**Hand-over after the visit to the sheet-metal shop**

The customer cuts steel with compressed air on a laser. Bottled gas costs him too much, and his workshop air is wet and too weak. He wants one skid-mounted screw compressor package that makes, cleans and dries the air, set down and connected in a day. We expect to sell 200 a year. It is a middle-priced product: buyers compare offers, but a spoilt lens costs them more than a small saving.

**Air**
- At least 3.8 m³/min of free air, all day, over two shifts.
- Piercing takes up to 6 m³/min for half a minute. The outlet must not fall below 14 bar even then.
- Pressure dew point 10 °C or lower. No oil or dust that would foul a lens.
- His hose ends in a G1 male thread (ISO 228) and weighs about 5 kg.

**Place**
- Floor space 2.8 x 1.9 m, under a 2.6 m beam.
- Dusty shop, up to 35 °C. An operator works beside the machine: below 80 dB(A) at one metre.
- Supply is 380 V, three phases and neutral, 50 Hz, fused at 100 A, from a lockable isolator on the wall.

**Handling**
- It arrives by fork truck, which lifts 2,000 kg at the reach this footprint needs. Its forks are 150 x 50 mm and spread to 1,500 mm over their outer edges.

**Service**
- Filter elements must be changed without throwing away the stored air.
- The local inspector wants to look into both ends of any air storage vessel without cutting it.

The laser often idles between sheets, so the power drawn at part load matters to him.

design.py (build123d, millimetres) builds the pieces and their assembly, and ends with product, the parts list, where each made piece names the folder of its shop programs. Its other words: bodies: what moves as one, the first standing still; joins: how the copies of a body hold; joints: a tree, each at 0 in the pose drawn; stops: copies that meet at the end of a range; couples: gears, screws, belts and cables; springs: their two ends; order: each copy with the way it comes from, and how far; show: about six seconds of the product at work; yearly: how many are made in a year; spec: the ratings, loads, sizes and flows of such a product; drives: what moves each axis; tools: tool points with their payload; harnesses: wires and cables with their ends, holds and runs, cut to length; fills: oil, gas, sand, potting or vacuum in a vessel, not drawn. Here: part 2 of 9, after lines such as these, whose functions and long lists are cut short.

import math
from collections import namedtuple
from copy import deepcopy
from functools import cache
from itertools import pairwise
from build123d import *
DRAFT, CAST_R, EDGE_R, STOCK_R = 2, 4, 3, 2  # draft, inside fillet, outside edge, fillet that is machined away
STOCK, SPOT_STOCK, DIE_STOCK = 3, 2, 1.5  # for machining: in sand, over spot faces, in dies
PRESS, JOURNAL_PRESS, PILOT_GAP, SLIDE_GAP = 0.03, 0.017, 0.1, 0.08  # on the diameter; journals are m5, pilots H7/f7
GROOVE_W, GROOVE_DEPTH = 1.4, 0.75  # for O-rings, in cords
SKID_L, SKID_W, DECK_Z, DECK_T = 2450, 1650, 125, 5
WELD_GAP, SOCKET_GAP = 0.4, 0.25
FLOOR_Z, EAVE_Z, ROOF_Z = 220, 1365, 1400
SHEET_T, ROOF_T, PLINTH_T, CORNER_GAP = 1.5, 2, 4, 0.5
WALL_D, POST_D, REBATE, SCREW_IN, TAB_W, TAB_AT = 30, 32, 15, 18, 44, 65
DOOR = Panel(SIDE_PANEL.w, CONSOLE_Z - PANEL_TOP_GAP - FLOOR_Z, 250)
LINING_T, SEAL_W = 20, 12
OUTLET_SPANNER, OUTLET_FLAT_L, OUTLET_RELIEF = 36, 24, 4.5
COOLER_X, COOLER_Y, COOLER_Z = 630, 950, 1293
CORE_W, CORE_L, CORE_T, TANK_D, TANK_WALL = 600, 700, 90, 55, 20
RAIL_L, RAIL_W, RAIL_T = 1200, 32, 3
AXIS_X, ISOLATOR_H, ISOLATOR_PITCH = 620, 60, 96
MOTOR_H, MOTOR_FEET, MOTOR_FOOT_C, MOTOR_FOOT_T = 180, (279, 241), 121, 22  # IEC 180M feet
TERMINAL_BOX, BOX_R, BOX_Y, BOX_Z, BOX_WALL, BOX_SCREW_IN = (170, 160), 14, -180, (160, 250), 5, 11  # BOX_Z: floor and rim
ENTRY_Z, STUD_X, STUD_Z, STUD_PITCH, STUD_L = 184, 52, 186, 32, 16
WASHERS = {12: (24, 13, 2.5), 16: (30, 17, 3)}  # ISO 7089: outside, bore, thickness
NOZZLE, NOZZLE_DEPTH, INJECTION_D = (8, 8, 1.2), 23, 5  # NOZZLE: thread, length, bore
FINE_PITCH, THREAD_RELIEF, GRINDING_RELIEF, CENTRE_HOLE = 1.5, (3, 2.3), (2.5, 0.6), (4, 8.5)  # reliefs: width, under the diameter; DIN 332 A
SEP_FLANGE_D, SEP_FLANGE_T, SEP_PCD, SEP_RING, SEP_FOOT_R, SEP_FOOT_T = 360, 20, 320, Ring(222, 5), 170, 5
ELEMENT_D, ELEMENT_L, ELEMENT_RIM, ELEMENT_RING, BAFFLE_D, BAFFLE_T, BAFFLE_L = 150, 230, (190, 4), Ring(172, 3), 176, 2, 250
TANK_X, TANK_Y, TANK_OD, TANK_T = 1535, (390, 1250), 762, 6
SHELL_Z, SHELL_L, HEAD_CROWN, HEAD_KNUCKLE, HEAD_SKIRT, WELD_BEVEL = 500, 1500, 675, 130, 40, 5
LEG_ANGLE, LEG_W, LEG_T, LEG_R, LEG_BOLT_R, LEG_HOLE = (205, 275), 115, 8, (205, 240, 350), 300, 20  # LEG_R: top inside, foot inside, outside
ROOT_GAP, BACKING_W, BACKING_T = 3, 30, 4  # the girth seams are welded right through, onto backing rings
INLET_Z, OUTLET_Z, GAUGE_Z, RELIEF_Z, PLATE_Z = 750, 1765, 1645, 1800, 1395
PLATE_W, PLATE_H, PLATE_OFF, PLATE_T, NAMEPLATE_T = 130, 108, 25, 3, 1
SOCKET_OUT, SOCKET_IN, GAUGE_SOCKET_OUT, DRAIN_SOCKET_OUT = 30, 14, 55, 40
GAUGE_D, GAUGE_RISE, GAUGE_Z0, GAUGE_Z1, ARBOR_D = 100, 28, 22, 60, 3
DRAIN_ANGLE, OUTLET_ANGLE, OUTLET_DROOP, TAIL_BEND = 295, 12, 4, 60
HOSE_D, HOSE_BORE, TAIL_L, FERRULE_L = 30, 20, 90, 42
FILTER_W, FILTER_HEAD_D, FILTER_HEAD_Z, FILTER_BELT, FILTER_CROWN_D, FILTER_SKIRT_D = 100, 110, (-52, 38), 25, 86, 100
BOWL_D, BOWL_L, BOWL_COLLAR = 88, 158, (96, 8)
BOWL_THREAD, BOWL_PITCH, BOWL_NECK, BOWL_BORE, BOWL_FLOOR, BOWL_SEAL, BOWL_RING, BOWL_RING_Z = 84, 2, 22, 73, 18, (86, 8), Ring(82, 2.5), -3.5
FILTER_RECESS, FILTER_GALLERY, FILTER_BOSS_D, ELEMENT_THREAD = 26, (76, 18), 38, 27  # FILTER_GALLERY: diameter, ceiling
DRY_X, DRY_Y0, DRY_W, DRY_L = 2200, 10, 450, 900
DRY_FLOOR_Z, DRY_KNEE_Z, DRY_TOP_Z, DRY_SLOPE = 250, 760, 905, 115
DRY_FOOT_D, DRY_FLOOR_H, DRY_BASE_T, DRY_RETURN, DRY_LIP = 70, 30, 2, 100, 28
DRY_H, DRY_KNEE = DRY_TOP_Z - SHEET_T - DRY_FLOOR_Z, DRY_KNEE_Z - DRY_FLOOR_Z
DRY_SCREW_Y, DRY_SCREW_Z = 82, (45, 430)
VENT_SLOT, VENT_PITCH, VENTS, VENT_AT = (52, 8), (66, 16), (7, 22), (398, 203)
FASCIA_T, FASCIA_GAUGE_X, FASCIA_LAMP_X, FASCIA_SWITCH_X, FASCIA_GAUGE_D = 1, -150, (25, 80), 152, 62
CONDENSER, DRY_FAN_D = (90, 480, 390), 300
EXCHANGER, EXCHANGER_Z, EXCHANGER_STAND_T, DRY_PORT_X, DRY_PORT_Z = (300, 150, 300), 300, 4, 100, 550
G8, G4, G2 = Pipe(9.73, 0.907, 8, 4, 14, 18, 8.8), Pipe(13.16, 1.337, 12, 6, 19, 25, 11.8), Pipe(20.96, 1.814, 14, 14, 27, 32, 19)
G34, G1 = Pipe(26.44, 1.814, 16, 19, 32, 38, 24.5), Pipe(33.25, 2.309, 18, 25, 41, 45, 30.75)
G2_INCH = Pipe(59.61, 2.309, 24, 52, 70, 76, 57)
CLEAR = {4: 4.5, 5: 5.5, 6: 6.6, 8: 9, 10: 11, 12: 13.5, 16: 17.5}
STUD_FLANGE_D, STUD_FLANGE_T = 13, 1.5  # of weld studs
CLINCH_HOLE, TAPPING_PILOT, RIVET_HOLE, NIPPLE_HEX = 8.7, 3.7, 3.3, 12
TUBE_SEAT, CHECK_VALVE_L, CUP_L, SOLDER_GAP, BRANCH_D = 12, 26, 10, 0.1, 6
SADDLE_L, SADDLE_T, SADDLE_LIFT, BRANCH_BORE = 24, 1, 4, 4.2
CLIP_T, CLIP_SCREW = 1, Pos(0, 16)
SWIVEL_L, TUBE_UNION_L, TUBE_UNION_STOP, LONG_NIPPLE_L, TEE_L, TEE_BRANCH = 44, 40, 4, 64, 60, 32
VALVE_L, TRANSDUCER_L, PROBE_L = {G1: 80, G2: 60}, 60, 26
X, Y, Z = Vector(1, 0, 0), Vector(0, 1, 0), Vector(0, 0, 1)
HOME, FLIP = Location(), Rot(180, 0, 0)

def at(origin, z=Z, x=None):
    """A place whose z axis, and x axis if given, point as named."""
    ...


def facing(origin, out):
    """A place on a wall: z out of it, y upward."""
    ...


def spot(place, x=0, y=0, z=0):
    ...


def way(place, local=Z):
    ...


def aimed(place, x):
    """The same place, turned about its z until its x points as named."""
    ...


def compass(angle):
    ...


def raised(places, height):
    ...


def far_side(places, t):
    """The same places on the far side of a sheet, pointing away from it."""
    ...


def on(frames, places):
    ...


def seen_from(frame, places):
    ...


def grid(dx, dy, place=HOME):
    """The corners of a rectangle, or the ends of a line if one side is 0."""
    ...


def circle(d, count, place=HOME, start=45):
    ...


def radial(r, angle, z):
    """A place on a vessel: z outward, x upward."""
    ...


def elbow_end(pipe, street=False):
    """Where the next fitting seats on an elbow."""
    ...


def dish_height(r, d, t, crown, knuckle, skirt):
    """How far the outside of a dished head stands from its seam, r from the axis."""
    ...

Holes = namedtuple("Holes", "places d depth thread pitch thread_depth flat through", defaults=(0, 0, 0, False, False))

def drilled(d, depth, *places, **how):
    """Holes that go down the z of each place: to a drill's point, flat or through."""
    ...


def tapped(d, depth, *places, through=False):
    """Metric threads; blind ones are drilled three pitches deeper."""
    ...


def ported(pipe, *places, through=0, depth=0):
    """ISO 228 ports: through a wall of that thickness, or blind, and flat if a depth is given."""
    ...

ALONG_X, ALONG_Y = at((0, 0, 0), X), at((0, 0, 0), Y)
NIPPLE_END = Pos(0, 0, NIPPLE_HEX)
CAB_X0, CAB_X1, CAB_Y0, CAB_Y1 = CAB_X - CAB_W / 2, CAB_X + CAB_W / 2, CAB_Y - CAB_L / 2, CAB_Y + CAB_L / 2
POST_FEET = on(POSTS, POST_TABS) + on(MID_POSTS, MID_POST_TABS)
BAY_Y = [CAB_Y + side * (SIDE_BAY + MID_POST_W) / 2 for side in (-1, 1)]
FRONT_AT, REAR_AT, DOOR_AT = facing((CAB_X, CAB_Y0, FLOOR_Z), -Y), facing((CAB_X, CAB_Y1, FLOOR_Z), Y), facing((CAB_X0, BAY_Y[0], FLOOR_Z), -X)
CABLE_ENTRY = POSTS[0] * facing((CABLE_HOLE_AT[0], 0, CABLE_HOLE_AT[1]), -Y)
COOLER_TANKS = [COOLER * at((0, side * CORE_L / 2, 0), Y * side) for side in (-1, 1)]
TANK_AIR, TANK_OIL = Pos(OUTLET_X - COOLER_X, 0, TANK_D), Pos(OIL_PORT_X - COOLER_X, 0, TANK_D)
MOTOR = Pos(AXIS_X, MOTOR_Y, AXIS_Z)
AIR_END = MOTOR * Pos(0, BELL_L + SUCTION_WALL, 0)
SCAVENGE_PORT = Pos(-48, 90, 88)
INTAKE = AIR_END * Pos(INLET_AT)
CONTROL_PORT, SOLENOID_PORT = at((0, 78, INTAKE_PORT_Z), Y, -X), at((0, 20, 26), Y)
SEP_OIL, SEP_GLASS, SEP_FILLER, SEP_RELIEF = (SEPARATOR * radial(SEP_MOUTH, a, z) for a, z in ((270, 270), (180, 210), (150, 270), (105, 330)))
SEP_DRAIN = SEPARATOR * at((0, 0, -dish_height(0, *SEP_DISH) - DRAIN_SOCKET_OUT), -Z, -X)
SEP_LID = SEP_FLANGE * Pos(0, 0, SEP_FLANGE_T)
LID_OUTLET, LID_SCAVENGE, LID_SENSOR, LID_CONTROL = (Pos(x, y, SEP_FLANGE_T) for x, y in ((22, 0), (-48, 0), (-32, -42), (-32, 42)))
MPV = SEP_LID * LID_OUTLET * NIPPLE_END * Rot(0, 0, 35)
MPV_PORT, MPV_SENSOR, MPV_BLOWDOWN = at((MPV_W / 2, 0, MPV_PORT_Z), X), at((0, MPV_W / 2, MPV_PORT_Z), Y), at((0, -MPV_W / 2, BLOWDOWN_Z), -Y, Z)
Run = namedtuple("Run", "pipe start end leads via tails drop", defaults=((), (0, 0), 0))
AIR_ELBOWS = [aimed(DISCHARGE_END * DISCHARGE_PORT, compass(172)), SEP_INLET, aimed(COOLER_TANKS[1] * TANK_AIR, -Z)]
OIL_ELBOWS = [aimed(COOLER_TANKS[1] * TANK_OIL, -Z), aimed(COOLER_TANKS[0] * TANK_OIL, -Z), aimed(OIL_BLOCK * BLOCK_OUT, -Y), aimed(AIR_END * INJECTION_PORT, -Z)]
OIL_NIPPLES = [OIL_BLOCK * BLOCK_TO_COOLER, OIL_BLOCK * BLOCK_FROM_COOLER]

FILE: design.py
DISCHARGE_RUN = Run(G1, aimed(AIR_ELBOWS[0] * elbow_end(G1), Z) * Rot(0, 0, -4), AIR_ELBOWS[1] * elbow_end(G1), (80, 100), tails=(60, 0))
INJECTION_RUN = Run(G34, aimed(OIL_ELBOWS[2] * elbow_end(G34), -Z.rotate(Axis.Y, 3)), aimed(OIL_ELBOWS[3] * elbow_end(G34), compass(259)), (125, 130), tails=(90, 90), drop=70)

# Steel pipes between what stands still: each end is flared flat, and a loose nut draws it onto its stud
Tube = namedtuple("Tube", "d wall radius points")
PIPE_SIZES, PIPE_Z = {G1: (28, 2, 84), G34: (22, 1.5, 66)}, 890  # diameter, wall, bend radius


def pipe_between(pipe, seats, leads):
    start, end = seats
    return Tube(*PIPE_SIZES[pipe], [spot(start, z=pipe.length), *(spot(seat, z=lead) for seat, lead in zip(seats, leads)), spot(end, z=pipe.length)])


AFTERCOOLER_SEATS = [MPV * MPV_PORT * NIPPLE_END, AIR_ELBOWS[2] * elbow_end(G1)]
HOT_OIL_SEATS, COOL_OIL_SEATS = ([nipple * NIPPLE_END, elbow * elbow_end(G34)] for nipple, elbow in zip(OIL_NIPPLES, OIL_ELBOWS))
AFTERCOOLER_PIPE = pipe_between(G1, AFTERCOOLER_SEATS, (190, AFTERCOOLER_SEATS[1].position.Z - AFTERCOOLER_SEATS[0].position.Z))
HOT_OIL_PIPE, COOL_OIL_PIPE = (pipe_between(G34, seats, [abs(seat.position.Z - PIPE_Z) for seat in seats]) for seats in (HOT_OIL_SEATS, COOL_OIL_SEATS))

# Thin hoses from the separator's lid, in its frame: oil back to the rotors, and air to the intake valve
LINES_Z = (195, 225)
TUBE_FITTINGS = [SEP_LID * LID_SCAVENGE, SEP_LID * LID_CONTROL, INTAKE * CONTROL_PORT * SOLENOID_PORT]
SCAVENGE_END, CONTROL_END = seen_from(SEP_LID, raised([AIR_END * SCAVENGE_PORT * Pos(0, 0, CHECK_VALVE_L), TUBE_FITTINGS[2]], TUBE_SEAT))


def arch(start, high, end):
    """Up from one point, across at a height, and down to the other."""
    return [start, Vector(start.X, start.Y, high), Vector(end.X, end.Y, high), end]


DIP_TUBE = Tube(G1.bore, 2, 60, [Vector(0, 0, -26), Vector(0, 0, -140), Vector(-310, 0, -140)])  # in the frame of the oil socket
SCAVENGE_TIP, SCAVENGE_UNION = (LID_SCAVENGE * Pos(0, 0, z) for z in (9 - SEP_FLANGE_T - ELEMENT_L, 56))  # parted here, the pick-up draws out under the roof, and the lid slides off sideways
PICK_UP_L = (SCAVENGE_UNION.position - SCAVENGE_TIP.position).Z - TUBE_UNION_STOP / 2
SCAVENGE_LINE = Tube(6, 1.4, 40, arch(spot(SCAVENGE_UNION, z=TUBE_UNION_STOP / 2), LINES_Z[0], spot(SCAVENGE_END)))
CONTROL_LINE = Tube(6, 1.4, 40, [*arch(spot(LID_CONTROL, z=TUBE_SEAT), LINES_Z[1], spot(SCAVENGE_END, 20, 0, 180)), spot(CONTROL_END, z=80), spot(CONTROL_END)])

# Receivers: the front one is wet, the rear one dry
TANKS = [Pos(TANK_X, y, 0) for y in TANK_Y]
TANK_DISH = (TANK_OD, TANK_T, HEAD_CROWN, HEAD_KNUCKLE, HEAD_SKIRT)
HEAD_H = dish_height(0, *TANK_DISH)
TOP_SEAM, BOTTOM_SEAM = Pos(0, 0, SHELL_Z + SHELL_L), Pos(0, 0, SHELL_Z) * FLIP
TANK_MOUTH = TANK_OD / 2 + SOCKET_OUT
NEAR_INLET, FAR_INLET, TANK_OUTLET = radial(TANK_MOUTH, 225, INLET_Z), radial(TANK_MOUTH, 45, INLET_Z), radial(TANK_MOUTH, OUTLET_ANGLE, OUTLET_Z)
TANK_RELIEF = radial(TANK_MOUTH, 50, RELIEF_Z)
TANK_GAUGE = radial(TANK_OD / 2 + GAUGE_SOCKET_OUT, 180, GAUGE_Z)
TANK_OPENINGS = [radial(TANK_MOUTH, 45, SHELL_Z + 110), radial(TANK_MOUTH, 30, SHELL_Z + SHELL_L - 110)]  # for inspection and cleaning, beside each seam
SHELL_AT, BARREL_L = Pos(0, 0, SHELL_Z + ROOT_GAP), SHELL_L - 2 * ROOT_GAP
TANK_SOCKETS = [(pipe, seen_from(SHELL_AT, places)) for pipe, places in ((G1, [NEAR_INLET, FAR_INLET, TANK_OUTLET]), (G34, [TANK_RELIEF]), (G4, [TANK_GAUGE]), (G2_INCH, TANK_OPENINGS))]
BACKING_D, BACKING_AT = TANK_OD - 2 * TANK_T - WELD_GAP, Pos(0, 0, -(BACKING_W + ROOT_GAP) / 2)
GAUGES = on(TANKS, [TANK_GAUGE])
DIALS = on(GAUGES, [Pos(GAUGE_RISE, 0, GAUGE_Z1 - 7)])
NAMEPLATES = on(TANKS, [facing((-TANK_OD / 2 - PLATE_OFF, 0, PLATE_Z), -X)])
NAMEPLATE_HOLES = grid(PLATE_W - 36, PLATE_H - 24)
LEGS = [p for tank, angle in zip(TANKS, LEG_ANGLE) for p in circle(2 * LEG_BOLT_R, 3, tank * Pos(0, 0, DECK_Z), angle)]
LEG_CHEEKS = on(LEGS, grid(0, LEG_W - LEG_T))
TANK_DRAINS = [tank * at((0, 0, SHELL_Z - HEAD_H - DRAIN_SOCKET_OUT), -Z, compass(a)) for tank, a in zip(TANKS, (DRAIN_ANGLE, 335))]
DRAIN_PIPE_L, UNION_L, STRAINER_L, TRAP_L = 44, 66, 44, 90
DRAIN_PIPES = on(TANK_DRAINS, [elbow_end(G2)])
DRAIN_UNIONS = raised(DRAIN_PIPES, DRAIN_PIPE_L)
DRAIN_VALVES = [*on(raised(DRAIN_UNIONS, UNION_L), [Rot(0, 0, 70)]), aimed(SEP_DRAIN * elbow_end(G2), -Y)]
BLOW_OFF_VALVES = on(TANK_DRAINS, [Rot(0, 0, 180) * elbow_end(G2) * Rot(0, 0, 180)])  # they empty a receiver by hand, past its trap
STRAINERS = raised(DRAIN_UNIONS, UNION_L + VALVE_L[G2])
TRAPS = raised(STRAINERS, STRAINER_L)
RELIEF_ELBOWS = [*on(TANKS, [TANK_RELIEF]), SEP_RELIEF]

# Dryer
DRYER = Pos(DRY_X, DRY_Y0, DRY_FLOOR_Z)
DRY_FOOT_H = DRY_FLOOR_Z - DECK_Z
DRY_FEET = [DRYER * facing((0, y, -DRY_FOOT_H / 2), out) for y, out in ((0, -Y), (DRY_L, Y))]
DRY_FOOT_HOLES = grid(340, 0, at((0, -DRY_FOOT_H / 2, -52), Y))
DRY_SILL_HOLES = grid(200, 0, at((0, DRY_FOOT_H / 2, -SCREW_IN), Y))
DRY_FLOOR = DRYER * Pos(0, DRY_L / 2, 0)
DRY_SIDE_HOLES = [at((side * (DRY_W / 2 - SHEET_T), y, z), X * side) for side in (-1, 1) for y in (DRY_SCREW_Y, DRY_L - DRY_SCREW_Y) for z in DRY_SCREW_Z]
DRY_LID_HOLES = grid(DRY_W - 2 * SCREW_IN, 360, Pos(0, 570, DRY_H))
SLOPE = Vector(0, DRY_SLOPE, DRY_H - DRY_KNEE)
FASCIA = facing(Z * DRY_KNEE + SLOPE / 2, X.cross(SLOPE).normalized())
FASCIA_GAUGE, FASCIA_SWITCH, *FASCIA_LAMPS = (DRYER * FASCIA * Pos(x, 0, FASCIA_T) for x in (FASCIA_GAUGE_X, FASCIA_SWITCH_X, *FASCIA_LAMP_X))
DEW_DIAL, BEHIND_FASCIA = FASCIA_GAUGE * Pos(0, 0, 3) * Rot(0, 0, 90), Pos(0, 0, -FASCIA_T - SHEET_T)
CONDENSER_AT = DRYER * Pos(-DRY_W / 2 + DRY_LIP + 2 + CONDENSER[0] / 2, VENT_AT[0], 0)
CONDENSER_HOLES = grid(50, CONDENSER[1] + 26)
CONDENSER_FAN = facing((CONDENSER[0] / 2, 0, CONDENSER[2] / 2), X)
DRY_FAN = CONDENSER_AT * CONDENSER_FAN
DRY_FAN_STRUT = DRY_FAN * Pos(0, 0, 0.2 * DRY_FAN_D) * Rot(0, 0, -135)
HERMETIC = DRYER * Pos(105, 520, 0)
HERMETIC_HOLES = circle(170, 3, start=30)
EXCHANGER_STAND = DRYER * Pos(0, DRY_L - 120, 0)
EXCHANGER_AT = EXCHANGER_STAND * Pos(0, 0, EXCHANGER_Z)
EXCHANGER_HOLES, EXCHANGER_STAND_HOLES = grid(220, 70, FLIP), grid(EXCHANGER[0] + 40, 70)
DRY_INLET, DRY_OUTLET = (DRYER * at((side * DRY_PORT_X, DRY_L + 5, DRY_PORT_Z), Y, Z) for side in (-1, 1))
DRY_BULKHEAD = DRYER * facing((-DRY_W / 2, 205, -17), -X)

# Refrigerant circuit, in the dryer's frame, with all solder cups but the dew gauge's opening upward
HOT_GAS_Z, SUCTION_Z, UNDER_LID_Z, LAGGING_T, DRIER_L, BYPASS_OUT = 450, 638, 640, 6, 100, Pos(0, 0, 80)
LOOP_Y, TUBE_BRACKET_Y, TUBE_CLIP_PITCH = 345, 475, 170
HERMETIC_OUT, HERMETIC_IN = Pos(0, 25, 300), Pos(0, 100, 285)
CONDENSER_OUT, CONDENSER_IN = grid(0, 420, Pos(-CONDENSER[0] / 4, 0, CONDENSER[2]))
EVAPORATOR_GAUGE, EVAPORATOR_IN, EVAPORATOR_BYPASS, EVAPORATOR_OUT = (Pos(x, -50, EXCHANGER[2]) for x in (-105, -60, -20, 105))
DEW_GAUGE_CUP = Pos(0, 0, -44) * FLIP


def cup_floor(unit, cup):
    return spot(DRYER.inverse() * unit * cup, z=-CUP_L)


HOT_GAS_START, HOT_GAS_RISE, HOT_GAS_DROP, HOT_GAS_END = arch(cup_floor(HERMETIC, HERMETIC_OUT), HOT_GAS_Z, cup_floor(CONDENSER_AT, CONDENSER_IN))
HOT_GAS_LOOP = [Vector(p.X, LOOP_Y, HOT_GAS_Z) for p in (HOT_GAS_RISE, HOT_GAS_DROP)]  # it takes up the compressor's shaking, ahead of the clips
HOT_GAS_TUBE = Tube(10, 1, 30, [HOT_GAS_START, HOT_GAS_RISE, *HOT_GAS_LOOP, HOT_GAS_DROP, HOT_GAS_END])
TUBE_BRACKET, TUBE_BRACKET_H = DRYER * Pos(HOT_GAS_DROP.X, TUBE_BRACKET_Y, CONDENSER[2]), HOT_GAS_Z - CONDENSER[2] - HOT_GAS_TUBE.d / 2
TUBE_BRACKET_HOLES, TUBE_CLIPS = grid(0, TUBE_CLIP_PITCH, TUBE_BRACKET * Pos(46, 0)), grid(TUBE_CLIP_PITCH, 0, TUBE_BRACKET * at((0, 0, TUBE_BRACKET_H), Z, Y))
BRANCHES = [at((HOT_GAS_DROP.X, TUBE_BRACKET_Y + y, HOT_GAS_Z), Z, Y) for y in (-45, 0, 45)]
BYPASS_VALVE, *PRESSURE_SWITCHES = on([DRYER], raised(BRANCHES, SADDLE_LIFT))
DRIER = CONDENSER_AT * CONDENSER_OUT
CAPILLARY = Tube(3, 0.7, 15, arch(cup_floor(DRIER, Pos(0, 0, DRIER_L)), UNDER_LID_Z - 15, cup_floor(EXCHANGER_AT, EVAPORATOR_IN)))
BYPASS_TUBE = Tube(BRANCH_D, 1, 20, arch(cup_floor(BYPASS_VALVE, BYPASS_OUT), UNDER_LID_Z, cup_floor(EXCHANGER_AT, EVAPORATOR_BYPASS)))
SUCTION_TUBE = Tube(16, 1, 36, arch(cup_floor(EXCHANGER_AT, EVAPORATOR_OUT), SUCTION_Z, cup_floor(HERMETIC, HERMETIC_IN)))
LAGGING = Tube(SUCTION_TUBE.d + SOLDER_GAP + 2 * LAGGING_T, LAGGING_T, SUCTION_TUBE.radius, arch(SUCTION_TUBE.points[0] + Z * (CUP_L + 1), SUCTION_Z, SUCTION_TUBE.points[3] + Z * 6 * CUP_L))
CHARGING_VALVE = at(SUCTION_TUBE.points[3] + Z * 4 * CUP_L, X, Z)
GAUGE_LINE_END = cup_floor(FASCIA_GAUGE, DEW_GAUGE_CUP)
GAUGE_LINE = Tube(2.5, 0.7, 15, [*arch(cup_floor(EXCHANGER_AT, EVAPORATOR_GAUGE), UNDER_LID_Z, GAUGE_LINE_END + Vector(0, 110, -30)), GAUGE_LINE_END - way(FASCIA) * 45, GAUGE_LINE_END])

# Air line from the cabinet to the outlet
OUTLET_PIPE = COOLER_TANKS[0] * TANK_AIR
OUTLET_PIPE_L = OUTLET_PIPE.position.Y - CAB_Y0 + 10
OUTLET_PIPE_PORT, OUTLET_FLATS = ported(G1, Pos(0, 0, OUTLET_PIPE_L)), [radial(OUTLET_SPANNER / 2, a, 32) for a in (0, 180)]
FILTER_PITCH = FILTER_W + NIPPLE_HEX
WET_VALVE, OUTLET_VALVE = on(TANKS, [TANK_OUTLET * NIPPLE_END])
LONG_NIPPLE = WET_VALVE * Pos(0, 0, VALVE_L[G1])
LINE_FILTERS = [at(spot(LONG_NIPPLE, z=LONG_NIPPLE_L + FILTER_W / 2), Z, way(TANK_OUTLET)), *(at(spot(DRY_OUTLET, z=FILTER_PITCH * k - FILTER_W / 2), Z, Y) for k in (1, 2, 3))]
FILTER_IN, FILTER_OUT = at((-FILTER_W / 2, 0, 0), -X), at((FILTER_W / 2, 0, 0), X)
FILTER_TOP_HOLES = grid(0, 50, Pos(0, 0, FILTER_HEAD_Z[1]))
FILTER_TOP_TAPS = tapped(6, 12, *FILTER_TOP_HOLES)
FILTER_PORTS = [ported(G1, FILTER_IN), ported(G1, FILTER_OUT, through=G1.length + 2), drilled(G1.bore, FILTER_W / 2 - 2, FILTER_IN)]
ELEMENT_SEAT = Holes([Pos(0, 0, FILTER_HEAD_Z[0] + FILTER_RECESS) * FLIP], ELEMENT_THREAD - FINE_PITCH, 40, ELEMENT_THREAD, FINE_PITCH, 12, flat=True)
BOWL_DRAIN = ported(G4, Pos(0, 0, BOWL_L), through=BOWL_FLOOR)
BOWLS = on(LINE_FILTERS, [Pos(0, 0, FILTER_HEAD_Z[0]) * FLIP])
FILTER_STAND = Pos(LINE_FILTERS[3].position.X, LINE_FILTERS[3].position.Y, DECK_Z)
FILTER_STAND_HOLES = grid(0, 44, FILTER_STAND * Pos(45, 0))
DECK_NUT_HOLES = on(DRY_FEET, DRY_FOOT_HOLES) + FILTER_STAND_HOLES
STREET_ELBOWS = [
    aimed(OUTLET_PIPE * Pos(0, 0, OUTLET_PIPE_L), X.rotate(Axis.Y, OUTLET_DROOP)),
    aimed(TANKS[0] * NEAR_INLET, compass(135)),
    DRY_INLET,
    TANKS[1] * FAR_INLET,
]
BRASS_ELBOW = aimed(LINE_FILTERS[0] * FILTER_OUT, Y.rotate(Axis.X, -52).rotate(Axis.Z, OUTLET_ANGLE))
STREET_ENDS = on([*STREET_ELBOWS, BRASS_ELBOW], [elbow_end(G1, street=True)])
# The wet and the dry valve shut filters and dryer off from both receivers, and the vent valve lets their air out
DRY_VALVE = aimed(STREET_ENDS[3] * NIPPLE_END, way(FAR_INLET))
VENT_TEE, TEE_END = aimed(DRY_VALVE * Pos(0, 0, VALVE_L[G1]), compass(315)), at((TEE_BRANCH, 0, TEE_L / 2), X)
DRAIN_VALVES += [*BLOW_OFF_VALVES, aimed(VENT_TEE * TEE_END, way(FAR_INLET))]
FILTER_ELBOW, DRY_AIR_Z = aimed(LINE_FILTERS[3] * FILTER_OUT, Z), 1120
DRY_AIR_SEATS = [VENT_TEE * Pos(0, 0, TEE_L), FILTER_ELBOW * elbow_end(G1)]
DRY_AIR_PIPE = pipe_between(G1, DRY_AIR_SEATS, [DRY_AIR_Z - seat.position.Z for seat in DRY_AIR_SEATS])
AIR_VALVES = [aimed(STREET_ENDS[0] * NIPPLE_END, Z.rotate(Axis.Y, OUTLET_DROOP)), OUTLET_VALVE, WET_VALVE, DRY_VALVE]
BENT_TAIL = AIR_VALVES[0] * Pos(0, 0, VALVE_L[G1])
TAIL_KNEE = Pos(0, 0, 92) * Rot(0, -TAIL_BEND, 0)
TAILS = [*STREET_ENDS[1:3], STREET_ENDS[4]]
HOSE_SEATS = raised(TAILS, TAIL_L - FERRULE_L)
DELIVERY_RUN = Run(G1, BENT_TAIL * TAIL_KNEE * Pos(0, 0, TAIL_L - FERRULE_L), HOSE_SEATS[0], (85, 95), [(1005, 314, 960), (965, 300, 835)])
WET_AIR_RUN = Run(G1, HOSE_SEATS[2], HOSE_SEATS[1], (220, 220))
DRAIN_RUN = Run(G4, TRAPS[0] * Pos(0, 0, TRAP_L - 12), DRY_BULKHEAD * Pos(0, 0, 6), (75, 25))
AIR_PLUGS = [TANKS[0] * FAR_INLET, TANKS[1] * NEAR_INLET]
SEP_NIPPLES = [SEP_OIL, SEP_LID * LID_OUTLET, MPV * MPV_PORT]
LINE_NIPPLES = [TANKS[0] * TANK_OUTLET, DRY_OUTLET, *on(LINE_FILTERS[1:3], [FILTER_OUT]), STREET_ENDS[0], TANKS[1] * TANK_OUTLET, STREET_ENDS[3]]


def stem(valve, pipe, shut=False):
    """The ball of a valve: z along its stem, x along its bore."""
    return valve * at((0, 0, VALVE_L[pipe] / 2), X, Z) * Rot(0, 0, -90 * shut)


AIR_BALLS, DRAIN_BALLS = [stem(v, G1) for v in AIR_VALVES], [stem(v, G2, shut=True) for v in DRAIN_VALVES]

# Electrical bay, behind the louvred door
BAY_W, BAY_H, BAY_D, BACKPLATE, BACKPLATE_T, SPACER_L = 460, 885, 240, (420, 830), 2.5, 12
BAY = facing((CAB_X0 + WALL_D + 5 + BAY_D, BAY_Y[0], FLOOR_Z + BAY_H / 2), X)
BAY_HOLES = grid(BAY_W - 80, 120, at((0, -BAY_H / 2, -150), Y))
BAY_WALL = BAY * Pos(0, 0, -SHEET_T) * Rot(0, 180, 0)
BACKPLATE_HOLES = grid(BACKPLATE[0] - 30, BACKPLATE[1] - 30)
GEAR = BAY_WALL * Pos(0, 0, SPACER_L + BACKPLATE_T)
Unit = namedtuple("Unit", "w h d x y")  # a device on a mounting plate
INVERTER, BREAKER, TRANSFORMER, EARTH_BAR = Unit(250, 400, 150, 80, 185), Unit(120, 175, 82, 130, -185), Unit(96, 112, 90, -105, 85), Unit(150, 14, 22, 47, -365)
UNIT_FOOT_T, UNIT_EAR, POLE_PITCH, EARTH_PITCH, EARTH_WAY_Z = 3, 16, 30, 14, 15
HEAT_SINK, SINK_FIN, SINK_PITCH = (210, 340, 70), 3, 12  # the inverter's stands through the bay's back, in the cooling fan's draught
SINK_AT, SINK_WINDOW = Pos(INVERTER.x, INVERTER.y), [side + 4 for side in HEAT_SINK[:2]]
EXIT_FILTER, EXIT_FRAME, EXIT_FRAME_T, EXIT_WINDOW, EXIT_HOLES = GEAR * at((BAY_W / 2, 330, 120), X, -Z), 160, 6, 125, grid(144, 144)
BAY_SEAL_T = BAY.position.X - BAY_D - CAB_X0 - POST_D - SHEET_T
BAY_SEALS = grid(DOOR.w - SEAL_W, 0, DOOR_AT * Pos(0, 0, -POST_D - SHEET_T - BAY_SEAL_T))
DIN_RAIL_L, SHORT_RAIL_L, DIN_RAIL_H = 200, 100, 7.5
DIN_RAIL, SHORT_RAILS = Pos(-55, -210), [Pos(-124, 270), Pos(-105, -358)]
STOP_RELAY, PROTECTOR, CONTACTOR = (Unit(*size, x, DIN_RAIL.position.Y) for size, x in (((24, 90, 105), -143), ((45, 90, 75), -108), ((45, 78, 86), -62)))
SMALL_BREAKERS, SUPPLY_CONTACTOR = [Unit(18, 82, 68, x, DIN_RAIL.position.Y) for x in (-30, -11)], CONTACTOR._replace(x=22)
TERMINAL_BLOCK, SIGNAL_BLOCK, BRIDGED_BLOCK = ((w, 48, 40) for w in (24, 50, 36))
FAN_BLOCK, CONSOLE_BLOCK, DRYER_BLOCK = (Unit(*size, x, SHORT_RAILS[k].position.Y) for size, x, k in ((TERMINAL_BLOCK, -143, 0), (SIGNAL_BLOCK, -105, 0), (TERMINAL_BLOCK, -105, 1)))
DUCT_W, DUCT_H, DUCT_T, DUCT_BEAD, DUCT_SLOT, DUCT_PITCH = 40, 60, 1.5, 1, 8, 20
Duct = namedtuple("Duct", "place length gaps")  # it runs along the x of its place; at the gaps its fingers are broken out
DUCT_X, DUCT_Y = -155, (-295, -125, 200)
RISER = Duct(Pos(DUCT_X - DUCT_W / 2, DUCT_Y[0] - DUCT_W / 2) * Rot(0, 0, 90), DUCT_Y[2] - DUCT_Y[0] + DUCT_W, tuple(y - DUCT_Y[0] + DUCT_W / 2 for y in DUCT_Y))
CROSS_DUCTS = [Duct(Pos(DUCT_X, y), 195, tuple(unit.x - DUCT_X for unit in (STOP_RELAY, PROTECTOR, CONTACTOR, *SMALL_BREAKERS, SUPPLY_CONTACTOR))) for y in DUCT_Y[1::-1]]
TOP_DUCT = Duct(Pos(DUCT_X, DUCT_Y[2]), 75, (FAN_BLOCK.x - DUCT_X, CONSOLE_BLOCK.x - DUCT_X))
TAP_FUSES, TAP_FUSE_SIZE, TAP_FUSE_HOLES = GEAR * at((BREAKER.x - BREAKER.w / 2, DUCT_Y[1], 38), -X, Z), ((-18, 44), (-42, 8), 14), [Pos(-8, -34), Pos(14, -34)]
TAP_STUDS = seen_from(GEAR * Pos(BREAKER.x, BREAKER.y), on([TAP_FUSES], TAP_FUSE_HOLES))
POWER_GLAND_D, SMALL_GLAND_D, SUPPLY_D, MOTOR_CABLE_D, SMALL_CABLE_D, GROMMET_BORE = 40, 20, 31, 29, 8, 41
POWER_GLAND = at((CABLE_ENTRY.position.X, BAY_Y[0] - BAY_W / 2, CABLE_ENTRY.position.Z + 4), -Y)
MOTOR_GLAND = BAY_WALL * at((-72.5, -52, -SHEET_T), -Z)
MOTOR_ENTRY, BOX_LID = at((-TERMINAL_BOX[0] / 2, BOX_Y, ENTRY_Z), -X), Pos(0, BOX_Y, BOX_Z[1])
BOX_LID_HOLES = grid(*(side - 2 * BOX_SCREW_IN for side in TERMINAL_BOX))
MOTOR_STUDS = [Pos(STUD_X, BOX_Y + (k - 1.5) * STUD_PITCH, STUD_Z) for k in range(4)]  # U, V, W and earth
FAN_GLAND, BOND_GLAND = GEAR * at((-BAY_W / 2, 375, 30), -X), GEAR * at((BAY_W / 2, -415, 90), X)
CONSOLE_GLAND, SIGNAL_GLAND = (GEAR * at((x, BAY_H / 2, z), Y) for x, z in ((CONSOLE_BLOCK.x, 25), (-115, 75)))
FLOOR_GLAND = GEAR * at((DRYER_BLOCK.x, -BAY_H / 2, 25), -Y)
BAY_GLANDS = [FAN_GLAND, BOND_GLAND, CONSOLE_GLAND, SIGNAL_GLAND, FLOOR_GLAND]
PLINTH_GLAND = at((CAB_X1, FLOOR_GLAND.position.Y, DECK_Z + 35), X)
REED_SIZE, REED_Y, REED_HOLES = (13, 36, 6), 895, grid(0, 22)
DOOR_SWITCH, DOOR_MAGNET = (Pos(CAB_X0 + WALL_D + dx, REED_Y, FLOOR_Z + h - SHEET_T) * FLIP for dx, h in ((13, BAY_H), (-8, DOOR.h)))
EARTH_STUD, RING_TERMINAL_T, LOCK_WASHER_T = facing((CAB_X0 + 40, CAB_Y0, FLOOR_Z - 18), -Y), 2, 0.7
MOTOR_EARTH = Pos(MOTOR_FEET[0] / 2 + 26, -MOTOR_FOOT_C - 80, MOTOR_FOOT_T - MOTOR_H)
STRAP_ENDS = [MOTOR * MOTOR_EARTH, MOTOR * MOTOR_EARTH * Pos(130, 0, -MOTOR_FOOT_T - ISOLATOR_H)]  # a strap bridges the rubber mounts
EARTH_POINTS = [EARTH_STUD, *STRAP_ENDS]
PLINTH_NUTS = far_side(POST_FEET + on([BAY], BAY_HOLES), PLINTH_T)
DOOR_STUD = facing((CAB_X0 + SHEET_T + STUD_FLANGE_T, 830, 960), X)  # a hand reaches it with the door tilted
BAY_STUD = facing((100, BAY_Y[0] + BAY_W / 2 - SHEET_T - STUD_FLANGE_T, 860), -Y)


def unit_holes(unit):
    return grid(unit.w - 30, unit.h - 14)


def on_rail(plate, unit):
    return plate * Pos(unit.x, unit.y, DIN_RAIL_H)


def terminals(unit, side, x=0, z=25, ear=0, plate=GEAR):
    """A row of terminals in the top (1) or bottom (-1) of a device: z out of it, x along the row."""
    return plate * at((unit.x + x, unit.y + side * (unit.h / 2 - ear), z), Y * side)


UNIT_HOLES = [Pos(u.x, u.y) * p for u in (INVERTER, BREAKER, TRANSFORMER, EARTH_BAR) for p in unit_holes(u)]
DIN_RAIL_HOLES = grid(DIN_RAIL_L - 20, 0, DIN_RAIL) + on(SHORT_RAILS, grid(SHORT_RAIL_L - 20, 0))

# The dryer's switchgear
DRY_PLATE, DRY_PLATE_FOOT = (220, 330), 36
DRY_GEAR = DRYER * facing((80, 120, 0), Y)
DRY_PLATE_HOLES, DRY_RAIL = grid(DRY_PLATE[0] - 40, 0, at((0, 0, -22), Y)), Pos(0, 130)
DRY_RAIL_HOLES = grid(DIN_RAIL_L - 20, 0, DRY_RAIL)
DRY_FLOOR_HOLES = on([CONDENSER_AT], CONDENSER_HOLES) + on([EXCHANGER_STAND], raised(EXCHANGER_STAND_HOLES, EXCHANGER_STAND_T - DRY_BASE_T)) + on([DRY_GEAR], DRY_PLATE_HOLES)
DRY_CONTACTOR = CONTACTOR._replace(x=-77, y=DRY_RAIL.position.Y)
FEED_BLOCK = Unit(*TERMINAL_BLOCK, -41, DRY_RAIL.position.Y)
LINE_BLOCK, NEUTRAL_BLOCK, EARTH_BLOCK = (Unit(*BRIDGED_BLOCK, x, DRY_RAIL.position.Y) for x in (-10, 30, 70))
CAPACITOR, CAPACITOR_SIZE = DRYER * Pos(120, 330, 0), (45, 95)
FRONT_STUD = DRYER * facing((0, SHEET_T + STUD_FLANGE_T, DRY_KNEE - 30), Y)
WELD_STUDS = [FRONT_STUD, BAY_STUD, DOOR_STUD]
DRYER_GLAND = DRY_GEAR * at((FEED_BLOCK.x, -DRY_BASE_T, 25), -Y)
SMALL_GLANDS = [(p, SHEET_T) for p in BAY_GLANDS] + [(PLINTH_GLAND, PLINTH_T), (DRYER_GLAND, DRY_BASE_T)]  # with the wall's thickness

# Condensate manifold behind the dryer
DRAIN_HOSE_D, DRAIN_HOSE_BORE = 10, 7
MANIFOLD, MANIFOLD_SIZE = Pos(DRY_X - 70, LINE_FILTERS[2].position.Y, DECK_Z), (40, 280, 36)
MANIFOLD_HOLES = grid(0, MANIFOLD_SIZE[1] + 20)
MANIFOLD_PORTS = [at((side * MANIFOLD_SIZE[0] / 2, k * FILTER_PITCH, MANIFOLD_SIZE[2] / 2), X * side) for side, ks in ((1, (-1, 0, 1)), (-1, (-1, -0.5, 0, 0.5))) for k in ks]
MANIFOLD_OUTLET = at((-MANIFOLD_SIZE[0] / 2, FILTER_PITCH, MANIFOLD_SIZE[2] / 2), -X)
PUSH_INS, PUSH_IN_L, PUSH_IN_FLOOR = [*raised(BOWLS, BOWL_L + 84), EXCHANGER_AT * FLIP * SOLENOID_PORT], 26, 8
DRAIN_GROMMET, DRAIN_GROMMET_HOLE = DRYER * Pos(20, 675, 0), 20

# What holds cables and hoses: z out of the face that carries it, x along the cable
TIE_MOUNT, TIE_PITCH = (28, 6), 120
TIE_MOUNTS = {
    **{f"bay side {k}": ("Electrical bay-1", GEAR * at((SHEET_T - BAY_W / 2, y, z), X, Vector(0, 4, 3))) for k, (y, z) in enumerate(((275, 95), (355, 155)), 1)},
    "supply earth": ("Electrical bay-1", at((180, 615, FLOOR_Z + SHEET_T), Z, compass(30))),
    "plinth earth": ("Electrical bay-1", at((210, 570, FLOOR_Z + SHEET_T), Z, compass(55))),
    "entry": ("Plinth-1", at((155, 430, FLOOR_Z), Z, compass(45))),
    **{f"plate {k}": ("Backplate-1", GEAR * at((55, y, 0), Z, Y)) for k, y in enumerate((-300, -60), 1)},
    **{f"rail {k}": ("Cooler rail-2", at((COOLER_X - CORE_W / 2 - RAIL_T, y, 1355), -X)) for k, y in enumerate(range(920, 1600, TIE_PITCH), 1)},
    "header": ("Rear header-1", at((240, CAB_Y1 - SHEET_T, 1320), -Y, Vector(2, 0, 1))),
    **{f"post {k}": ("Corner post-3", at((CAB_X0 + 90, CAB_Y1 - SHEET_T, z), -Y, Z)) for k, z in enumerate(range(1200, 350, -TIE_PITCH), 1)},
    **{f"plinth {k}": ("Plinth-1", Pos(x, 1575, FLOOR_Z)) for k, x in enumerate(range(200, 600, TIE_PITCH), 1)},
    "dryer plate": ("Dryer gear plate-1", DRY_GEAR * at((LINE_BLOCK.x, 305, 0), Z, Y)),
    **{f"floor {k}": ("Dryer floor-1", DRYER * at((-16, y, 0), Z, Y)) for k, y in enumerate(range(270, 650, TIE_PITCH), 1)},
    **{f"condenser {k}": ("Condenser-1", CONDENSER_AT * at((CONDENSER[0] / 2, 215, z), X, Z)) for k, z in enumerate(range(90, 350, TIE_PITCH), 1)},
    **{f"under floor {k}": ("Dryer floor-1", DRYER * at((-40, y, -DRY_BASE_T), -Z, Y)) for k, y in enumerate(range(480, 350, -TIE_PITCH), 1)},
    **{f"drain {k}": ("Dryer floor-1", DRYER * at((-95, y, -DRY_BASE_T), -Z, Y)) for k, y in enumerate(range(310, 450, TIE_PITCH), 1)},
    **{f"receiver {k}": ("Receiver shell-1", TANKS[0] * radial(TANK_OD / 2 - PRESS, 22, z)) for k, z in enumerate(range(960, 550, -TIE_PITCH), 1)},
}
CABLE_CLIPS = [Pos(x, PLINTH_GLAND.position.Y, DECK_Z) for x in (1130, 1445, 1760)]
HOSE_CLAMPS = [at((x, 870, DECK_Z), Z, Y) for x in (1920, 1880, 1840)]

# ============================================================ features, for use inside BuildPart

CUT = Mode.SUBTRACT
ACROSS_Y = Plane(ALONG_Y)


def rod(d, start, end, *places, mode=Mode.ADD):
    """A cylinder along the z of each place."""
    with Locations(*raised(places or [HOME], (start + end) / 2)):
        Cylinder(d / 2, end - start, mode=mode)


def bore(d, start, end, *places):
    rod(d, start, end, *places, mode=CUT)


def pierce(d, *places):
    """Holes through the sheet that lies at each place."""
    bore(d, -8, 8, *places)


def port(pipe, depth, *places):
    """ISO 228 ports, with the passage behind them."""
    bore(pipe.d, -pipe.length - 2, 0, *places)
    bore(pipe.bore, -depth, 0, *places)


def block(x, y, z, place=HOME, mode=Mode.ADD):
    """A box; each size is a range, or a length about the middle."""
    spans = [s if isinstance(s, tuple) else (-s / 2, s / 2) for s in (x, y, z)]
    with Locations(place * Pos(*(sum(s) / 2 for s in spans))):
        Box(*(abs(b - a) for a, b in spans), mode=mode)


def pad(w, h, r, start, end, place=HOME, mode=Mode.ADD, taper=0):
    """A rounded rectangle, extruded along the z of the place."""
    with BuildSketch(Plane(place).offset(start)) as outline:
        RectangleRounded(w, h, r)
    extrude(outline.sketch, end - start, mode=mode, taper=taper)

def prism(points, start, end, plane=Plane.XY, mode=Mode.ADD):
    with BuildSketch(plane.offset(start)) as outline:
        Polygon(*points, align=None)
    extrude(outline.sketch, end - start, dir=plane.z_dir, mode=mode)


def hexagon(flats, start, end, place=HOME, mode=Mode.ADD):
    with BuildSketch(Plane(place).offset(start)) as outline:
        RegularPolygon(flats / 2, 6, major_radius=False)
    extrude(outline.sketch, end - start, mode=mode)


def turned(points, place=HOME, mode=Mode.ADD):
    """A profile of (radius, z), revolved about the z of the place. A third size rounds that corner."""
    with BuildSketch(Plane(place * Rot(90, 0, 0))) as profile:
        Polygon(*(p[:2] for p in points), align=None)
        for r, z, corner in (p for p in points if len(p) > 2):
            fillet(profile.vertices().sort_by_distance((r, z))[0], corner)
    revolve(profile.sketch, Axis(place.position, way(place)), mode=mode)


def ring(outside, inside, start, end, place=HOME, mode=Mode.ADD):
    turned([(inside / 2, start), (outside / 2, start), (outside / 2, end), (inside / 2, end)], place, mode)


def stepped(start, steps, place=HOME, lead=1):
    """A shaft of (diameter, end) steps, chamfered at both ends."""
    ends = [start, *(z for _, z in steps)]
    line = [(d / 2, z) for (d, _), span in zip(steps, pairwise(ends)) for z in span]
    (r0, z0), (r1, z1) = line[0], line[-1]
    turned([(0, z0), (r0 - lead, z0), (r0, z0 + lead), *line[1:-1], (r1, z1 - lead), (r1 - lead, z1), (0, z1)], place)


def drill(*patterns):
    for holes in patterns:
        r, point = holes.d / 2, 0 if holes.flat or holes.through else 0.3 * holes.d
        thread = [(holes.thread / 2, 0), (holes.thread / 2, -holes.thread_depth)] if holes.thread else []
        core = [(r, -holes.thread_depth), (r, -holes.depth)] if holes.depth > holes.thread_depth else []
        with BuildPart() as hole:
            turned([(0, 0), *thread, *core, (0, -holes.depth - point)])
        with Locations(*holes.places):
            add(hole.part, mode=CUT)


def spot_face(d, *places):
    bore(d, 0, 3 * STOCK, *places)


def faced(place, size=(1000, 1000)):
    """Takes off the stock that stands over a machined face."""
    block(*size, (0, 6 * STOCK), place, CUT)


def lead_in(d, place=HOME, lead=1):
    """A chamfer at the mouth of a bore that goes down the z of the place."""
    turned([(0, 0), (d / 2 + lead, 0), (d / 2 - 1, -lead - 1), (0, -lead - 1)], place, CUT)


def groove_band(seal):
    """The outline of a face groove; the pressure within pushes the O-ring against its outer wall."""
    outside = seal.bore / 2 + seal.cord
    return Face(Wire.make_circle(outside), [Wire.make_circle(outside - GROOVE_W * seal.cord)])


def face_groove(seal, place=HOME):
    extrude(place * groove_band(seal), GROOVE_DEPTH * seal.cord, dir=-way(place), mode=CUT)


def in_groove(seal):
    return Pos(0, 0, -GROOVE_DEPTH * seal.cord / 2)


def groove_span(seal, z):
    return z - GROOVE_W * seal.cord / 2, z + GROOVE_W * seal.cord / 2


def piston_groove(seal, z):
    ring(seal.bore + 4 * seal.cord, seal.bore, *groove_span(seal, z), mode=CUT)


def lean(length, angle=DRAFT):
    """How far a wall with draft leans over a length."""
    return length * math.tan(math.radians(angle))


def drafted(outline, length, place=HOME, mode=Mode.ADD, angle=DRAFT, edge=0):
    """A sketch, extruded with draft along the z of the place; its far edge may be rounded."""
    with BuildPart() as boss:
        extrude(outline, length, taper=angle)
        if edge:
            fillet(boss.faces().sort_by(Axis.Z)[-1].edges(), edge)
    with Locations(place):
        add(boss.part, mode=mode)


def cast_pad(w, h, r, length, place):
    """A pad of that size at its machined face, with stock."""
    with BuildSketch() as root:
        RectangleRounded(w + 2 * lean(length), h + 2 * lean(length), r + lean(length))
    drafted(root.sketch, length + STOCK, place * Pos(0, 0, -length))


def blend(radius=CAST_R):
    """Fillets the edges where the last feature meets the casting."""
    fillet(edges(Select.NEW), radius)


def swept(path, d, inside=0, mode=Mode.ADD):
    with BuildSketch(Plane(path @ 0, z_dir=path % 0)) as section:
        Circle(d / 2)
        if inside:
            Circle(inside / 2, mode=CUT)
    sweep(section.sketch, path, mode=mode)


def bent(points, radius, d, inside=0, mode=Mode.ADD):
    """Rod or tube along straights and bends."""
    with BuildLine() as path:
        FilletPolyline(*points, radius=radius)
    swept(path.wire(), d, inside, mode)


def bend_radius(t):
    return t if t < 6 else 1.25 * t


def folded(line, t, start, end, plane=Plane.XY):
    """Sheet folded along a line, with the metal on its left."""
    near = [Vector(p) for p in line]
    left = [Z.cross((b - a).normalized()) for a, b in pairwise(near)]
    far = [p + (m + n) * (t / (1 + m.dot(n))) for p, m, n in zip(near, [left[0], *left], [*left, left[-1]])]
    with BuildSketch(plane.offset(start)) as section:
        Polygon(*near, *far[::-1], align=None)
        for a, b, (m, n) in zip(near[1:], far[1:], pairwise(left)):
            outer, inner = (a, b) if m.cross(n).Z > 0 else (b, a)
            fillet(section.vertices().sort_by_distance(inner)[0], bend_radius(t))
            fillet(section.vertices().sort_by_distance(outer)[0], bend_radius(t) + t)
    extrude(section.sketch, end - start, dir=plane.z_dir)


def relief(t):
    """How far a bend ends short of a box's corner."""
    return bend_radius(t) + t + 0.5


def tray(w, h, depth, t, place=HOME, lips=(0, 0)):
    """A pan with its face on z = 0 and four flanges below. Lips (on the x sides, on the y sides) turn in, or out if negative."""
    for turn, span, length, lip, short in ((0, w, h, lips[0], t + CORNER_GAP), (90, h, w, lips[1], 0)):
        side = place * Rot(0, 0, turn)
        half = [(span / 2 - lip, -depth)] * bool(lip) + [(span / 2, -depth), (span / 2, 0)]
        folded(half + [(-x, z) for x, z in half[::-1]], t, relief(t) - length / 2, length / 2 - relief(t), Plane(side * Rot(90, 0, 0)))
        for s in (-1, 1):
            block((s * span / 2, s * (span / 2 - t)), length - 2 * short, (relief(t) * any(lips) - depth, -relief(t)), side)


def slots(size, pitch, count, place):
    """A field of vent slots through the sheet at the place."""
    with BuildSketch(Plane(place)) as field:
        with GridLocations(*pitch, *count):
            SlotOverall(*size)
    extrude(field.sketch, 4, both=True, mode=CUT)


def dish(d, t, crown, knuckle, skirt):
    """A dished head with its bevelled seam on z = 0."""
    centre = Vector(d / 2 - t - knuckle, skirt)
    pole = Vector(0, skirt - math.sqrt((crown - knuckle) ** 2 - centre.X**2))
    with BuildSketch(Plane.XZ) as profile:
        with BuildLine():
            for wall in (0, t):
                rim, blend = centre + X * (knuckle + wall), pole + (centre - pole).normalized() * (crown + wall)
                Line((rim.X, 0), rim)
                RadiusArc(rim, blend, -knuckle - wall)
                RadiusArc(blend, pole + Y * (crown + wall), -crown - wall)
            Line((d / 2 - t, 0), (d / 2, 0))
            Line(pole + Y * crown, pole + Y * (crown + t))
        make_face()
    revolve(profile.sketch, Axis.Z)
    turned(weld_bevel(d), mode=CUT)


def weld_bevel(d):
    return [(d / 2 - WELD_BEVEL, 0), (d / 2 + 1, 0), (d / 2 + 1, WELD_BEVEL + 1)]


def vessel_shell(d, t, length, sockets):
    ring(d, d - 2 * t, 0, length, Rot(0, 0, 90))
    for pipe, places in sockets:
        bore(pipe.boss + SOCKET_GAP, -100, 0, *places)


# ============================================================ standard parts


@cache
def make_ring(outside, inside, length):
    """Washers, spacers, sleeves and the room of a coil spring."""
    with BuildPart() as part:
        ring(outside, inside, 0, length)
    return part.part


def make_spring(coil):
    return make_ring(coil.outer, coil.outer - 2 * coil.wire, coil.fitted)


def make_collar(size):
    """Sleeves, shims and seals."""
    return make_ring(size.outside, size.bore, size.width)


def make_eye_bolt():
    """DIN 580 M10."""
    with BuildPart() as part:
        stepped(-17, [(10, 0), (25, 6)])
        with Locations(at((0, 0, 22.5), Y)):
            Torus(17.5, 5)
    return part.part


@cache
def make_cap_screw(d, length):
    head, key = {4: (7, 3), 5: (8.5, 4), 6: (10, 5), 8: (13, 6), 10: (16, 8), 12: (18, 10)}[d]
    with BuildPart() as part:
        stepped(-length, [(d, 0), (head, d)], lead=0.6)
        hexagon(key, 0.45 * d, d, mode=CUT)
    return part.part


@cache
def make_washer(d):
    return make_ring(*WASHERS[d])


def make_bolt(d, length):
    flats, head = {8: (13, 5.3), 10: (16, 6.4), 12: (18, 7.5), 16: (24, 10)}[d]
    with BuildPart() as part:
        rod(d, -length, 0)
        hexagon(flats, 0, head)
    return part.part


@cache
def make_button_screw(d, length):
    head, high, key = {4: (7.6, 2.2, 2.5), 5: (9.5, 2.75, 3), 6: (10.5, 3.3, 4)}[d]
    with BuildPart() as part:
        turned([(0, -length), (d / 2, -length), (d / 2, 0), (head / 2, 0), (head / 2, 0.15 * high), (0.4 * head, 0.6 * high), (0.24 * head, high), (0, high)])
        hexagon(key, 0.4 * high, high, mode=CUT)
    return part.part


@cache
def make_tapping_screw():
    with BuildPart() as part:
        turned([(0, -13), (0.5, -13), (2.4, -9.2), (2.4, 0), (4.55, 0), (4.55, 2.3), (3, 4), (0, 4)])
        block(4.4, 1, (2, 4), mode=CUT)
        block(1, 4.4, (2, 4), mode=CUT)
    return part.part


@cache
def make_set_screw(d, length):
    with BuildPart() as part:
        stepped(-length, [(d, 0)], lead=0.6)
        hexagon(d / 2, -d / 2, 0, mode=CUT)
    return part.part


def make_nozzle():
    d, length, jet = NOZZLE
    screw = make_set_screw(d, length)
    with BuildPart() as part:
        add(screw)
        bore(jet, -length, 0)
    return part.part


@cache
def make_nut(d, flats, high):
    with BuildPart() as part:
        hexagon(flats, 0, high)
        bore(d, 0, high)
    return part.part


@cache
def make_knurled_nut():
    """DIN 466 M5."""
    with BuildPart() as part:
        ring(10, 5, 0, 6.5)
        ring(20, 5, 6.5, 11.5)
    return part.part


@cache
def make_weld_nut():
    """ISO 21670 M8."""
    with BuildPart() as part:
        rod(22.5, 0, 2)
        hexagon(13, 0, 10)
        bore(8, 0, 10)
    return part.part


@cache
def make_clinch_nut():
    with BuildPart() as part:
        turned([(3, -0.9), (CLINCH_HOLE / 2, -0.9), (CLINCH_HOLE / 2, 0), (5.5, 0), (5.5, 4), (3, 4)])
    return part.part


@cache
def make_dowel(d, length):
    with BuildPart() as part:
        stepped(0, [(d, length)], lead=0.6)
    return part.part


@cache
def make_rivet(d, grip):
    with BuildPart() as part:
        stepped(-grip - d / 2, [(1.6 * d, -grip), (d, 0), (1.6 * d, d / 2)], lead=0.8)
    return part.part


@cache
def make_o_ring(inside, cord):
    with BuildPart() as part:
        Torus((inside + cord) / 2, cord / 2)
    return part.part


@cache
def make_grommet(hole, inside, t=SHEET_T):
    with BuildPart() as part:
        ring(hole + 10, inside, -t - 3, 4)
        fillet(part.edges().filter_by(GeomType.CIRCLE).group_by(Axis.Z)[-1], 2.5)
        ring(hole + 12, hole, -t, 0, mode=CUT)
    return part.part


@cache
def make_gland(d, cable):
    with BuildPart() as part:
        rod(d, -12, 0)
        hexagon(d + 5, 0, 5)
        turned([(0, 5), (d / 2 + 1, 5), (d / 2 + 1, 0.5 * d + 5), (cable / 2 + 2, 0.7 * d + 5), (0, 0.7 * d + 5)])
        bore(cable, -12, d + 5)
    return part.part


@cache
def make_tie_mount():
    w, h = TIE_MOUNT
    with BuildPart() as part:
        pad(w, w, 2, 0, 2)
        pad(10, 8, 1, 0, h)
        block(6, w, (2, h - 1.5), mode=CUT)
    return part.part


@cache
def make_p_clip(d):
    axis = at((0, 0, d / 2 + CLIP_T), X)
    with BuildPart() as part:
        rod(d + 2 * CLIP_T, -8, 8, axis)
        block(16, (0, CLIP_SCREW.position.Y + 8), (0, 2 * CLIP_T))
        bore(d, -8, 8, axis)
        pierce(CLEAR[8], CLIP_SCREW)
    return part.part


@cache
def make_pipe_clip(d):
    """It presses a tube onto the face that it is screwed to."""
    axis = at((0, 0, d / 2), X)
    with BuildPart() as part:
        rod(d + 2 * CLIP_T, -8, 8, axis)
        block(16, (0, CLIP_SCREW.position.Y + 8), (0, 2 * CLIP_T))
        block(16, (0, d / 2 + CLIP_T), (0, d / 2))
        bore(d, -8, 8, axis)
        block(16, d, (-CLIP_T, d / 2), mode=CUT)
        block(16, (-d, 0), (-CLIP_T, d / 2), mode=CUT)
        pierce(CLEAR[8], CLIP_SCREW)
    return part.part


# ============================================================ pipe fittings, valves and hoses


@cache
def make_socket(pipe, length):
    """A weld socket with its mouth on z = 0."""
    with BuildPart() as part:
        stepped(-length, [(pipe.boss, 0)])
        port(pipe, length)
    return part.part


@cache
def make_nipple(pipe, length=NIPPLE_HEX):
    with BuildPart() as part:
        rod(pipe.d, -pipe.length, length + pipe.length)
        hexagon(pipe.flats, 0, length)
        bore(pipe.bore, -pipe.length, length + pipe.length)
    return part.part


def make_vent_tee():
    run = make_nipple(G1, TEE_L)
    with BuildPart() as part:
        add(run)
        stepped(G1.d / 2 - TEE_BRANCH - 2, [(G2.flats, 0), (G2.d, G2.length)], TEE_END, lead=0.5)
        bore(G2.bore, -TEE_BRANCH, G2.length, TEE_END)
    return part.part


@cache
def make_drain_tee():
    """Male at all three ends, with its branch on z = 0."""
    end = elbow_end(G2)
    run = 2 * end.position.X
    with BuildPart() as part:
        stepped(-run - G2.length, [(G2.d, -run), (G2.flats, 0), (G2.d, G2.length)], end, lead=0.5)
        stepped(-G2.length, [(G2.d, 0), (G2.d + 3, end.position.Z)], lead=0.5)
        hexagon(G2.flats, 0, 8)
        bore(G2.bore, -run - G2.length, G2.length, end)
        bore(G2.bore - 1, -G2.length, end.position.Z)
    return part.part


@cache
def make_plug(pipe):
    with BuildPart() as part:
        rod(pipe.d, -pipe.length, 0)
        rod(pipe.flats, 0, 4)
        hexagon(0.65 * pipe.flats, 4, 15)
    return part.part


@cache
def make_elbow(pipe, street=False):
    """Male at z = 0; its other end is male too, or female on a street elbow."""
    end = elbow_end(pipe, street)
    knee, radius = Z * end.position.Z, 0.62 * pipe.d
    with BuildPart() as part:
        bent([(0, 0, 0), knee, end.position], radius, pipe.d + 3)
        rod(pipe.d, -pipe.length, 0)
        hexagon(pipe.flats, 0, 8)
        if street:
            rod(pipe.flats + 1, -pipe.length - 6, 0, end)
            bore(pipe.d, -pipe.length - 2, 0, end)
        else:
            rod(pipe.d, 0, pipe.length, end)
        bent([(0, 0, -pipe.length), knee, spot(end, z=pipe.length)], radius, pipe.bore, mode=CUT)
    return part.part
